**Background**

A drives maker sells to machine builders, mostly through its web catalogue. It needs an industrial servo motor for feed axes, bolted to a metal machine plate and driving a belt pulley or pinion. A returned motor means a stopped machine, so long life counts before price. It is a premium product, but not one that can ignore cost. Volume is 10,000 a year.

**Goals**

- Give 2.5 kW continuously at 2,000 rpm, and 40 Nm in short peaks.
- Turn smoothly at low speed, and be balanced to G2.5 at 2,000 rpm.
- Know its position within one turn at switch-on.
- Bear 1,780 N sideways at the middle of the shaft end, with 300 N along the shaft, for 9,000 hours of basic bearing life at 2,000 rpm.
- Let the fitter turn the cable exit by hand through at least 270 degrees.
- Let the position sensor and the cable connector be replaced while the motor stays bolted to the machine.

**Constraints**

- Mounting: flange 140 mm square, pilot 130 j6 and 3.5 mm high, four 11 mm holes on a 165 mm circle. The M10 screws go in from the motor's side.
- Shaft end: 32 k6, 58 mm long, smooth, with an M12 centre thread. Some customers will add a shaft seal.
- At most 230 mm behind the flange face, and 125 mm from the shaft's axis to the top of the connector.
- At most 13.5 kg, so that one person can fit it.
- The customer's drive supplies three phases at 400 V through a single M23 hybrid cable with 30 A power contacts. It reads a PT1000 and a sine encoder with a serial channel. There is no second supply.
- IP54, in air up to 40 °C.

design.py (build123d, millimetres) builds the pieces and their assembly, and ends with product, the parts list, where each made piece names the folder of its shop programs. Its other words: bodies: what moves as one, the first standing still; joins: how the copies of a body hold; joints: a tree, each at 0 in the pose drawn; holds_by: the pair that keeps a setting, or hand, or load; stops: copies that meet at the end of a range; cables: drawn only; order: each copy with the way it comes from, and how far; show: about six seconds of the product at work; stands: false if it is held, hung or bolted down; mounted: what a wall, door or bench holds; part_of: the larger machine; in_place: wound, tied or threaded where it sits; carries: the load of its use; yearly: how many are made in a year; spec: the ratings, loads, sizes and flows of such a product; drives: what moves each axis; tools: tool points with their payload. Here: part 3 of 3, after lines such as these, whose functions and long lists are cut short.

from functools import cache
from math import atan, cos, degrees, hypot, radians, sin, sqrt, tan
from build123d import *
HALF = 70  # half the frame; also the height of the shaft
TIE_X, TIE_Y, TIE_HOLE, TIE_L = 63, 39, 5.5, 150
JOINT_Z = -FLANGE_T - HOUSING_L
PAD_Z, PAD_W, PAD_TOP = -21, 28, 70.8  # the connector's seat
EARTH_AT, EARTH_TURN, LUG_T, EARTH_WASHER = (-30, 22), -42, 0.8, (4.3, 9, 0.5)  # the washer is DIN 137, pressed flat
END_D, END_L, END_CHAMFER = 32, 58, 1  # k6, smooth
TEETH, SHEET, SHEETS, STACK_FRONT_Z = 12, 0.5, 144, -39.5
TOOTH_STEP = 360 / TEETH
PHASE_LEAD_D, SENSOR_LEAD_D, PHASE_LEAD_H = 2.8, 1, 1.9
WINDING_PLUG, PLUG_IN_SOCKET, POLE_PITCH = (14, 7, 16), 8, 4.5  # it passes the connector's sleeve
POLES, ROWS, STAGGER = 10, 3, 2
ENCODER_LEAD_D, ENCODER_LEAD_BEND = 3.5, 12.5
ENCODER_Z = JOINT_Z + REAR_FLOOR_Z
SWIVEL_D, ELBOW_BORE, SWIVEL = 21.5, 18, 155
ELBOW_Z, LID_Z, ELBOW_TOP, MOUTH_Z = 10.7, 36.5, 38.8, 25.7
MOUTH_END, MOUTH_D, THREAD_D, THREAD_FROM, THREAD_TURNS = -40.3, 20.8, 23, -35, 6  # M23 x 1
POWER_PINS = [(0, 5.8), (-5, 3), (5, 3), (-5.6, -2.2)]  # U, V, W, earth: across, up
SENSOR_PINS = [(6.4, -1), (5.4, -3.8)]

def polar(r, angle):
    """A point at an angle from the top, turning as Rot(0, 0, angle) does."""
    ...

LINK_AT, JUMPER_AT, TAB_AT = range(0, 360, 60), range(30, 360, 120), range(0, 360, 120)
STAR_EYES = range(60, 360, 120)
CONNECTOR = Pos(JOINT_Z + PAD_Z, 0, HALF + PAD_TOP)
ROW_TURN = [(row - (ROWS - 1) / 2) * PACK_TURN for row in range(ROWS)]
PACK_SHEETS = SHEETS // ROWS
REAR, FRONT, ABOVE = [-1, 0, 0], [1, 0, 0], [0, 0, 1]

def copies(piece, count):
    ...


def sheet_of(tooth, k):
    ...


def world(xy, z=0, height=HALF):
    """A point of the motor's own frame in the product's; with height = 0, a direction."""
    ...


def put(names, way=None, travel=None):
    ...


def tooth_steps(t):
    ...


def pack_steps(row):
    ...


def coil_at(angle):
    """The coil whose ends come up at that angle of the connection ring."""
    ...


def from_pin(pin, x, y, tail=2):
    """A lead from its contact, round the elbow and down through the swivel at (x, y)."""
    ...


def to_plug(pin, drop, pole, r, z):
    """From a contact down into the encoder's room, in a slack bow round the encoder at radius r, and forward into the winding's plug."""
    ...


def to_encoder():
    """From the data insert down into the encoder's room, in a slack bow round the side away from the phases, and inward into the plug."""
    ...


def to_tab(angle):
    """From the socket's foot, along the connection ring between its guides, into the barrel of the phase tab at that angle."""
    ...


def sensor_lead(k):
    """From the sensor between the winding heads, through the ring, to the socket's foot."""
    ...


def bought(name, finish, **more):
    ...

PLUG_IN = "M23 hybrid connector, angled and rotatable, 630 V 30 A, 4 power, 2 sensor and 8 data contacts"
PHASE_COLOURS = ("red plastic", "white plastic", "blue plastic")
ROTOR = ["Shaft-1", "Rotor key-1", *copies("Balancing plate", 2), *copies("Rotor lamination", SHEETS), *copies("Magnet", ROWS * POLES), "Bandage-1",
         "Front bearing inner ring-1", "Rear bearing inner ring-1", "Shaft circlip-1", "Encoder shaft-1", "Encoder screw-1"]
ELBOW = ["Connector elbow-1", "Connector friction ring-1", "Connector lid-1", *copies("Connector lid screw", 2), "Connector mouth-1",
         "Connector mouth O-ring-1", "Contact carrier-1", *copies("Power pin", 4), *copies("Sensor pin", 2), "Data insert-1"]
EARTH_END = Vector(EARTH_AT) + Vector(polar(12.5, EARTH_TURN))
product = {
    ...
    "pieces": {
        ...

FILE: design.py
        "Sensor pin": bought(PLUG_IN, "brass", material="brass C360"),
        "Data insert": bought(PLUG_IN, "nickel", material="brass C360"),
    },
    "bodies": {"frame": ["Front flange-1"], "rotor": ROTOR, "connector": ELBOW},
    "joins": [
        # Stator: the packs are interlocked, and bonded with baking varnish.
        *[[sheet_of(t, k), sheet_of(t, k + 1), "glue"] for t in range(TEETH) for k in range(SHEETS - 1)],
        *[[sheet_of(t, SHEETS // (2 if t % 2 else 4)), "Stator housing-1", "glue"] for t in range(TEETH)],
        *[[f"End cap-{2 * t + 1 + end}", sheet_of(t, k), "press"] for t in range(TEETH) for end, k in enumerate((SHEETS - 1, 0))],
        *[[f"Slot liner-{2 * t + side}", sheet_of(t, SHEETS // 2), "glue"] for t in range(TEETH) for side in (1, 2)],
        *[[f"Phase separator-{t + 1}", f"Coil-{t + 1}", "glue"] for t in range(TEETH)],
        # The coil ends are stripped on the winder, and soldered into the eyes from above: SnAgCu, 2 s at 250 C, which the PPS of ring and caps bears.
        *[[f"Link-{k + 1}", coil_at(a + step), "solder"] for k, a in enumerate(LINK_AT) for step in (0, TOOTH_STEP)],
        *[[f"Jumper-{k + 1}", coil_at(a + step), "solder"] for k, a in enumerate(JUMPER_AT) for step in (0, 180)],
        *[[f"Phase tab-{k + 1}", coil_at(a), "solder"] for k, a in enumerate(TAB_AT)],
        *[["Star bar-1", coil_at(a), "solder"] for a in STAR_EYES],
        # The potting then bonds all of the winding to itself and to the housing.
        *[["Potting-1", name, "glue"] for name in ("Stator housing-1", "Connection ring-1", "Winding socket-1")],
        *[[f"Coil-{t + 1}", f"Slot liner-{2 * t + side}", "glue"] for t in range(TEETH) for side in (1, 2)],
        *[[f"Retaining ring-{1 + end}", sheet_of(t, k), "glue"] for t in range(TEETH) for end, k in enumerate((SHEETS - 1, 0))],
        *[["Connection ring-1", name, "glue"] for name in copies("Link", 6) + copies("Jumper", 3) + copies("Phase tab", 3) + ["Star bar-1"]],
        ["Temperature sensor-1", coil_at(0), "glue"],
        # Rotor: three interlocked and bonded packs are pressed on the ground seat over the key, between the two shrunk plates.
        *[[f"Rotor lamination-{k}", f"Rotor lamination-{k + 1}", "glue"] for k in range(1, SHEETS) if k % PACK_SHEETS],
        *[[name, "Shaft-1", "press"] for name in ["Rotor key-1", *copies("Balancing plate", 2), *copies("Rotor lamination", SHEETS)]],
        *[[f"Magnet-{row * POLES + k + 1}", f"Rotor lamination-{(2 * row + 1) * SHEETS // (2 * ROWS)}", "glue"] for row in range(ROWS) for k in range(POLES)],
        *[["Bandage-1", f"Magnet-{row * POLES + 1}", "glue"] for row in range(ROWS)],
        ["Front bearing inner ring-1", "Shaft-1", "press"], ["Rear bearing inner ring-1", "Shaft-1", "press"],
        ["Front bearing outer ring-1", "Front flange-1", "glue"],
        *[[name, "Stator housing-1", "press"] for name in copies("Dowel", 2) + copies("Stator pin", 3)],
        ["Encoder plug-1", "Encoder cap-1", "press"], ["Winding plug-1", "Winding socket-1", "press"],  # they latch in their sockets
        ["Rating plate-1", "Stator housing-1", "glue"],
    ],
    "joints": [
        {"name": "shaft", "type": "hinge", "on": "frame", "moves": "rotor", "at": world((0, 0)), "axis": FRONT},
        {"name": "swivel", "type": "hinge", "on": "frame", "moves": "connector", "at": list(CONNECTOR.position), "axis": ABOVE,
         "range": [-SWIVEL, SWIVEL], "holds_by": ["Connector friction ring-1", "Connector flange-1"]},
    ],
    "stops": [{"joint": "swivel", "at": end, "between": ["Connector elbow-1", "Connector flange-1"]} for end in (-SWIVEL, SWIVEL)],
    # 12 slots, 10 poles, 144 turns a phase at 1.13 mWb a pole: 1.6 Nm/A. 13 Nm at 8.1 A, 40 Nm at 27 A; 2,000 rpm needs about 215 V.
    # 13 Nm holds at standstill, where the winding loses 138 W; at 2,000 rpm the iron's loss leaves about 12 Nm
    "drives": [{"joint": "shaft", "by": ["Coil-1", "Magnet-1"], "rated": 13, "peak": 40, "speed": 12000, "brake": False}],
    "tools": [{"on": "Shaft-1", "at": world((0, 0), END_L / 2), "payload_kg": 180}],  # a belt's or pinion's side pull of 1,780 N
    # Supplies, all from the drive in its cabinet through the M23 connector. No brake and no fan.
    # The drive holds the fuses and the current limit, and its safe torque off is the stop circuit. It trips on the PT1000, which touches phases U and W,
    # and on its I2t model of the winding, which covers short peaks and a stall on V.
    #   U, V, W: 3 x 400 V, 8.1 A, 27 A at the peak; three 1.5 mm2 leads from the 30 A pins to the winding's 30 A plug, three more, potted,
    #     from its socket to the phase tabs, and four coils a phase to the star bar.
    #   Earth: a 1.5 mm2 lead from its pin to the ring lug on the rear housing; bare joint faces and their screws earth the other shells.
    #   Encoder: 7 to 12 V, 60 mA, with sine, cosine and the serial channel; one screened lead of eight cores to its plug.
    #   PT1000: 1 mA from the drive's temperature input; two 0.25 mm2 leads, through the signal poles of the winding's plug.
    "cables": [
        *[{"d": PHASE_LEAD_D, "finish": colour, "through": to_plug(pin, drop, (pole * POLE_PITCH, -1.5), r, z)}
          for pin, drop, pole, r, z, colour in zip(POWER_PINS, ((5, 0), (2, -5), (2, 4.5)), (0, 1, -1), (34.5, 31, 38), (-178, -181, -175), PHASE_COLOURS)],
        *[{"d": PHASE_LEAD_D, "finish": colour, "through": to_tab(angle)} for angle, colour in zip((0, -120, 120), PHASE_COLOURS)],
        {"d": 2.8, "finish": "green plastic", "through": [
            *from_pin(POWER_PINS[3], -3.5, -4.5), ["frame", world((-4.5, 50), JOINT_Z + PAD_Z - 3.5), [0, 0, -1]],
            ["frame", world((-10, 38), JOINT_Z + PAD_Z + 4), [0.75, -0.6, -0.3]],
            ["frame", world((EARTH_END.X, EARTH_END.Y), ENCODER_Z - 2), world(polar(-1, EARTH_TURN), 0, 0)]]},
        {"d": ENCODER_LEAD_D, "finish": "grey plastic", "through": to_encoder()},
        *[{"d": SENSOR_LEAD_D, "finish": "white plastic", "through": to_plug(pin, (-1 - 1.5 * k, 7 - 0.5 * k), ((k - 0.5) * POLE_PITCH, 2), 41.5, -173 - 2 * k)}
          for k, pin in enumerate(SENSOR_PINS)],
        *[{"d": SENSOR_LEAD_D, "finish": "white plastic", "through": sensor_lead(k)} for k in range(2)],
    ],
    "order": [
        *[{"group": f"tooth {t + 1}", "steps": tooth_steps(t)} for t in range(TEETH)],
        {"group": "connection ring", "steps": [
            put("Connection ring-1"), put(copies("Link", 6) + copies("Jumper", 3), REAR, 10), put("Star bar-1", REAR, 8)]},
        {"group": "housing", "steps": [put("Stator housing-1"), put(copies("Stator pin", 3), [0, 1, 0], 8)]},
        {"group": "stator", "steps": [
            put("@tooth 1"), *[put(f"@tooth {t + 1}", FRONT, 130) for t in range(1, TEETH)],
            put("Retaining ring-1", FRONT, 25), put("Retaining ring-2", REAR, 30),
            put("Temperature sensor-1", REAR, 50), put("@connection ring", REAR, 12),
            # The socket comes with its leads, and the tabs crimped on them.
            put("Winding socket-1", REAR, 8), put(copies("Phase tab", 3), REAR, 8),
            put("@housing", FRONT, 140), {"put": ["Potting-1"], "in_place": "poured"}, put("Dowel-1", FRONT, 10), put("Dowel-2", REAR, 10)]},
        *[{"group": f"rotor pack {row + 1}", "steps": pack_steps(row)} for row in range(ROWS)],
        {"group": "rotor", "steps": [
            put("Shaft-1"), put("Balancing plate-1", REAR, 125), put("Rotor key-1", ABOVE, 25),
            *[put(f"@rotor pack {row + 1}", REAR, 120) for row in range(ROWS)], put("Balancing plate-2", REAR, 50),
            *[put(f"Magnet-{row * POLES + k + 1}", world(polar(1, ROW_TURN[row] + k * 360 / POLES), 0, 0), 10) for row in range(ROWS) for k in range(POLES)],
            {"put": ["Bandage-1"], "in_place": "wound"},
            # The balanced rotor stands with its shaft end on the anvil, and a sleeve presses the 6205 on by its inner ring.
            put(["Rear bearing inner ring-1", "Rear bearing outer ring-1"], REAR, 30)]},
        put("Front flange-1"), put(["Front bearing inner ring-1", "Front bearing outer ring-1"], REAR, 30), put("Bearing shim-1", REAR, 15),
        put("Bore circlip-1", REAR, 15), put("Front O-ring-1", REAR, 15),
        # The ram bears on the shaft's nose, and a tube through the seal's seat backs the 6207's inner ring.
        put("@rotor", REAR, 100), put("Shaft circlip-1", FRONT, 75), put("@stator", REAR, 150),
        {"group": "rear housing", "steps": [put("Rear housing-1"), put("Rear O-ring-1", FRONT, 15), put("Wave spring-1", FRONT, 25),
                                            put("Bearing O-ring-1", FRONT, 15)]},
        # The winding's socket passes through the web as this goes on.
        put("@rear housing", REAR, 30), put(copies("Tie screw", 4), REAR, TIE_L + 45),
        put(["Encoder body-1", "Encoder spring plate-1", "Encoder shaft-1", "Encoder board-1", "Encoder cap-1"], REAR, 55),
        put("Encoder screw-1", REAR, 60), put(copies("Spring plate screw", 2), REAR, 50),
        put("Lead sleeve-1", ABOVE, 10), put("Connector seat O-ring-1", ABOVE, 10),
        # The connector comes wired, and its two plugs and the earth lug drop straight through the sleeve. It is swivelled to reach each of its screws
        put("Connector flange-1", ABOVE, 10), put(copies("Connector screw", 4), ABOVE, 20), put(ELBOW, ABOVE, 15),
        put("Earth lug-1", REAR, 45), put("Earth washer-1", REAR, 45), put("Earth screw-1", REAR, 50),
        put("Winding plug-1", REAR, 45), {"put": ["Encoder plug-1"], "path": [[0, 0, -8], [-20, 0, 0]]},
        {"group": "cover", "steps": [put("Rear cover-1"), put("Cover O-ring-1", FRONT, 10)]},
        put("@cover", REAR, 15), put(copies("Cover screw", 4), REAR, 25), put("Rating plate-1", [0, 1, 0], 5),
    ],
    "show": [{"move": {"swivel": 150}, "seconds": 1}, {"move": {"shaft": 1080}, "seconds": 2}, {"move": {"shaft": 360}, "seconds": 1.5},
             {"move": {"swivel": 0, "shaft": 720}, "seconds": 1.5}],
    "carries": [{"on": ["Shaft-1"], "newtons": 1780}],
    "stands": False, "mounted": ["Front flange-1"], "part_of": "machine axis",
    "spec": {"size": [END_L - JOINT_Z - PAD_Z - MOUTH_END, 2 * HALF, HALF + PAD_TOP + ELBOW_TOP], "grams": 12000, "volts": 400, "watts": 2500, "ip": 54,
             "mates": [["Front flange-1", "PCD 165"]], "loads": [{"joint": "shaft", "newton_metres": 40}]},
}
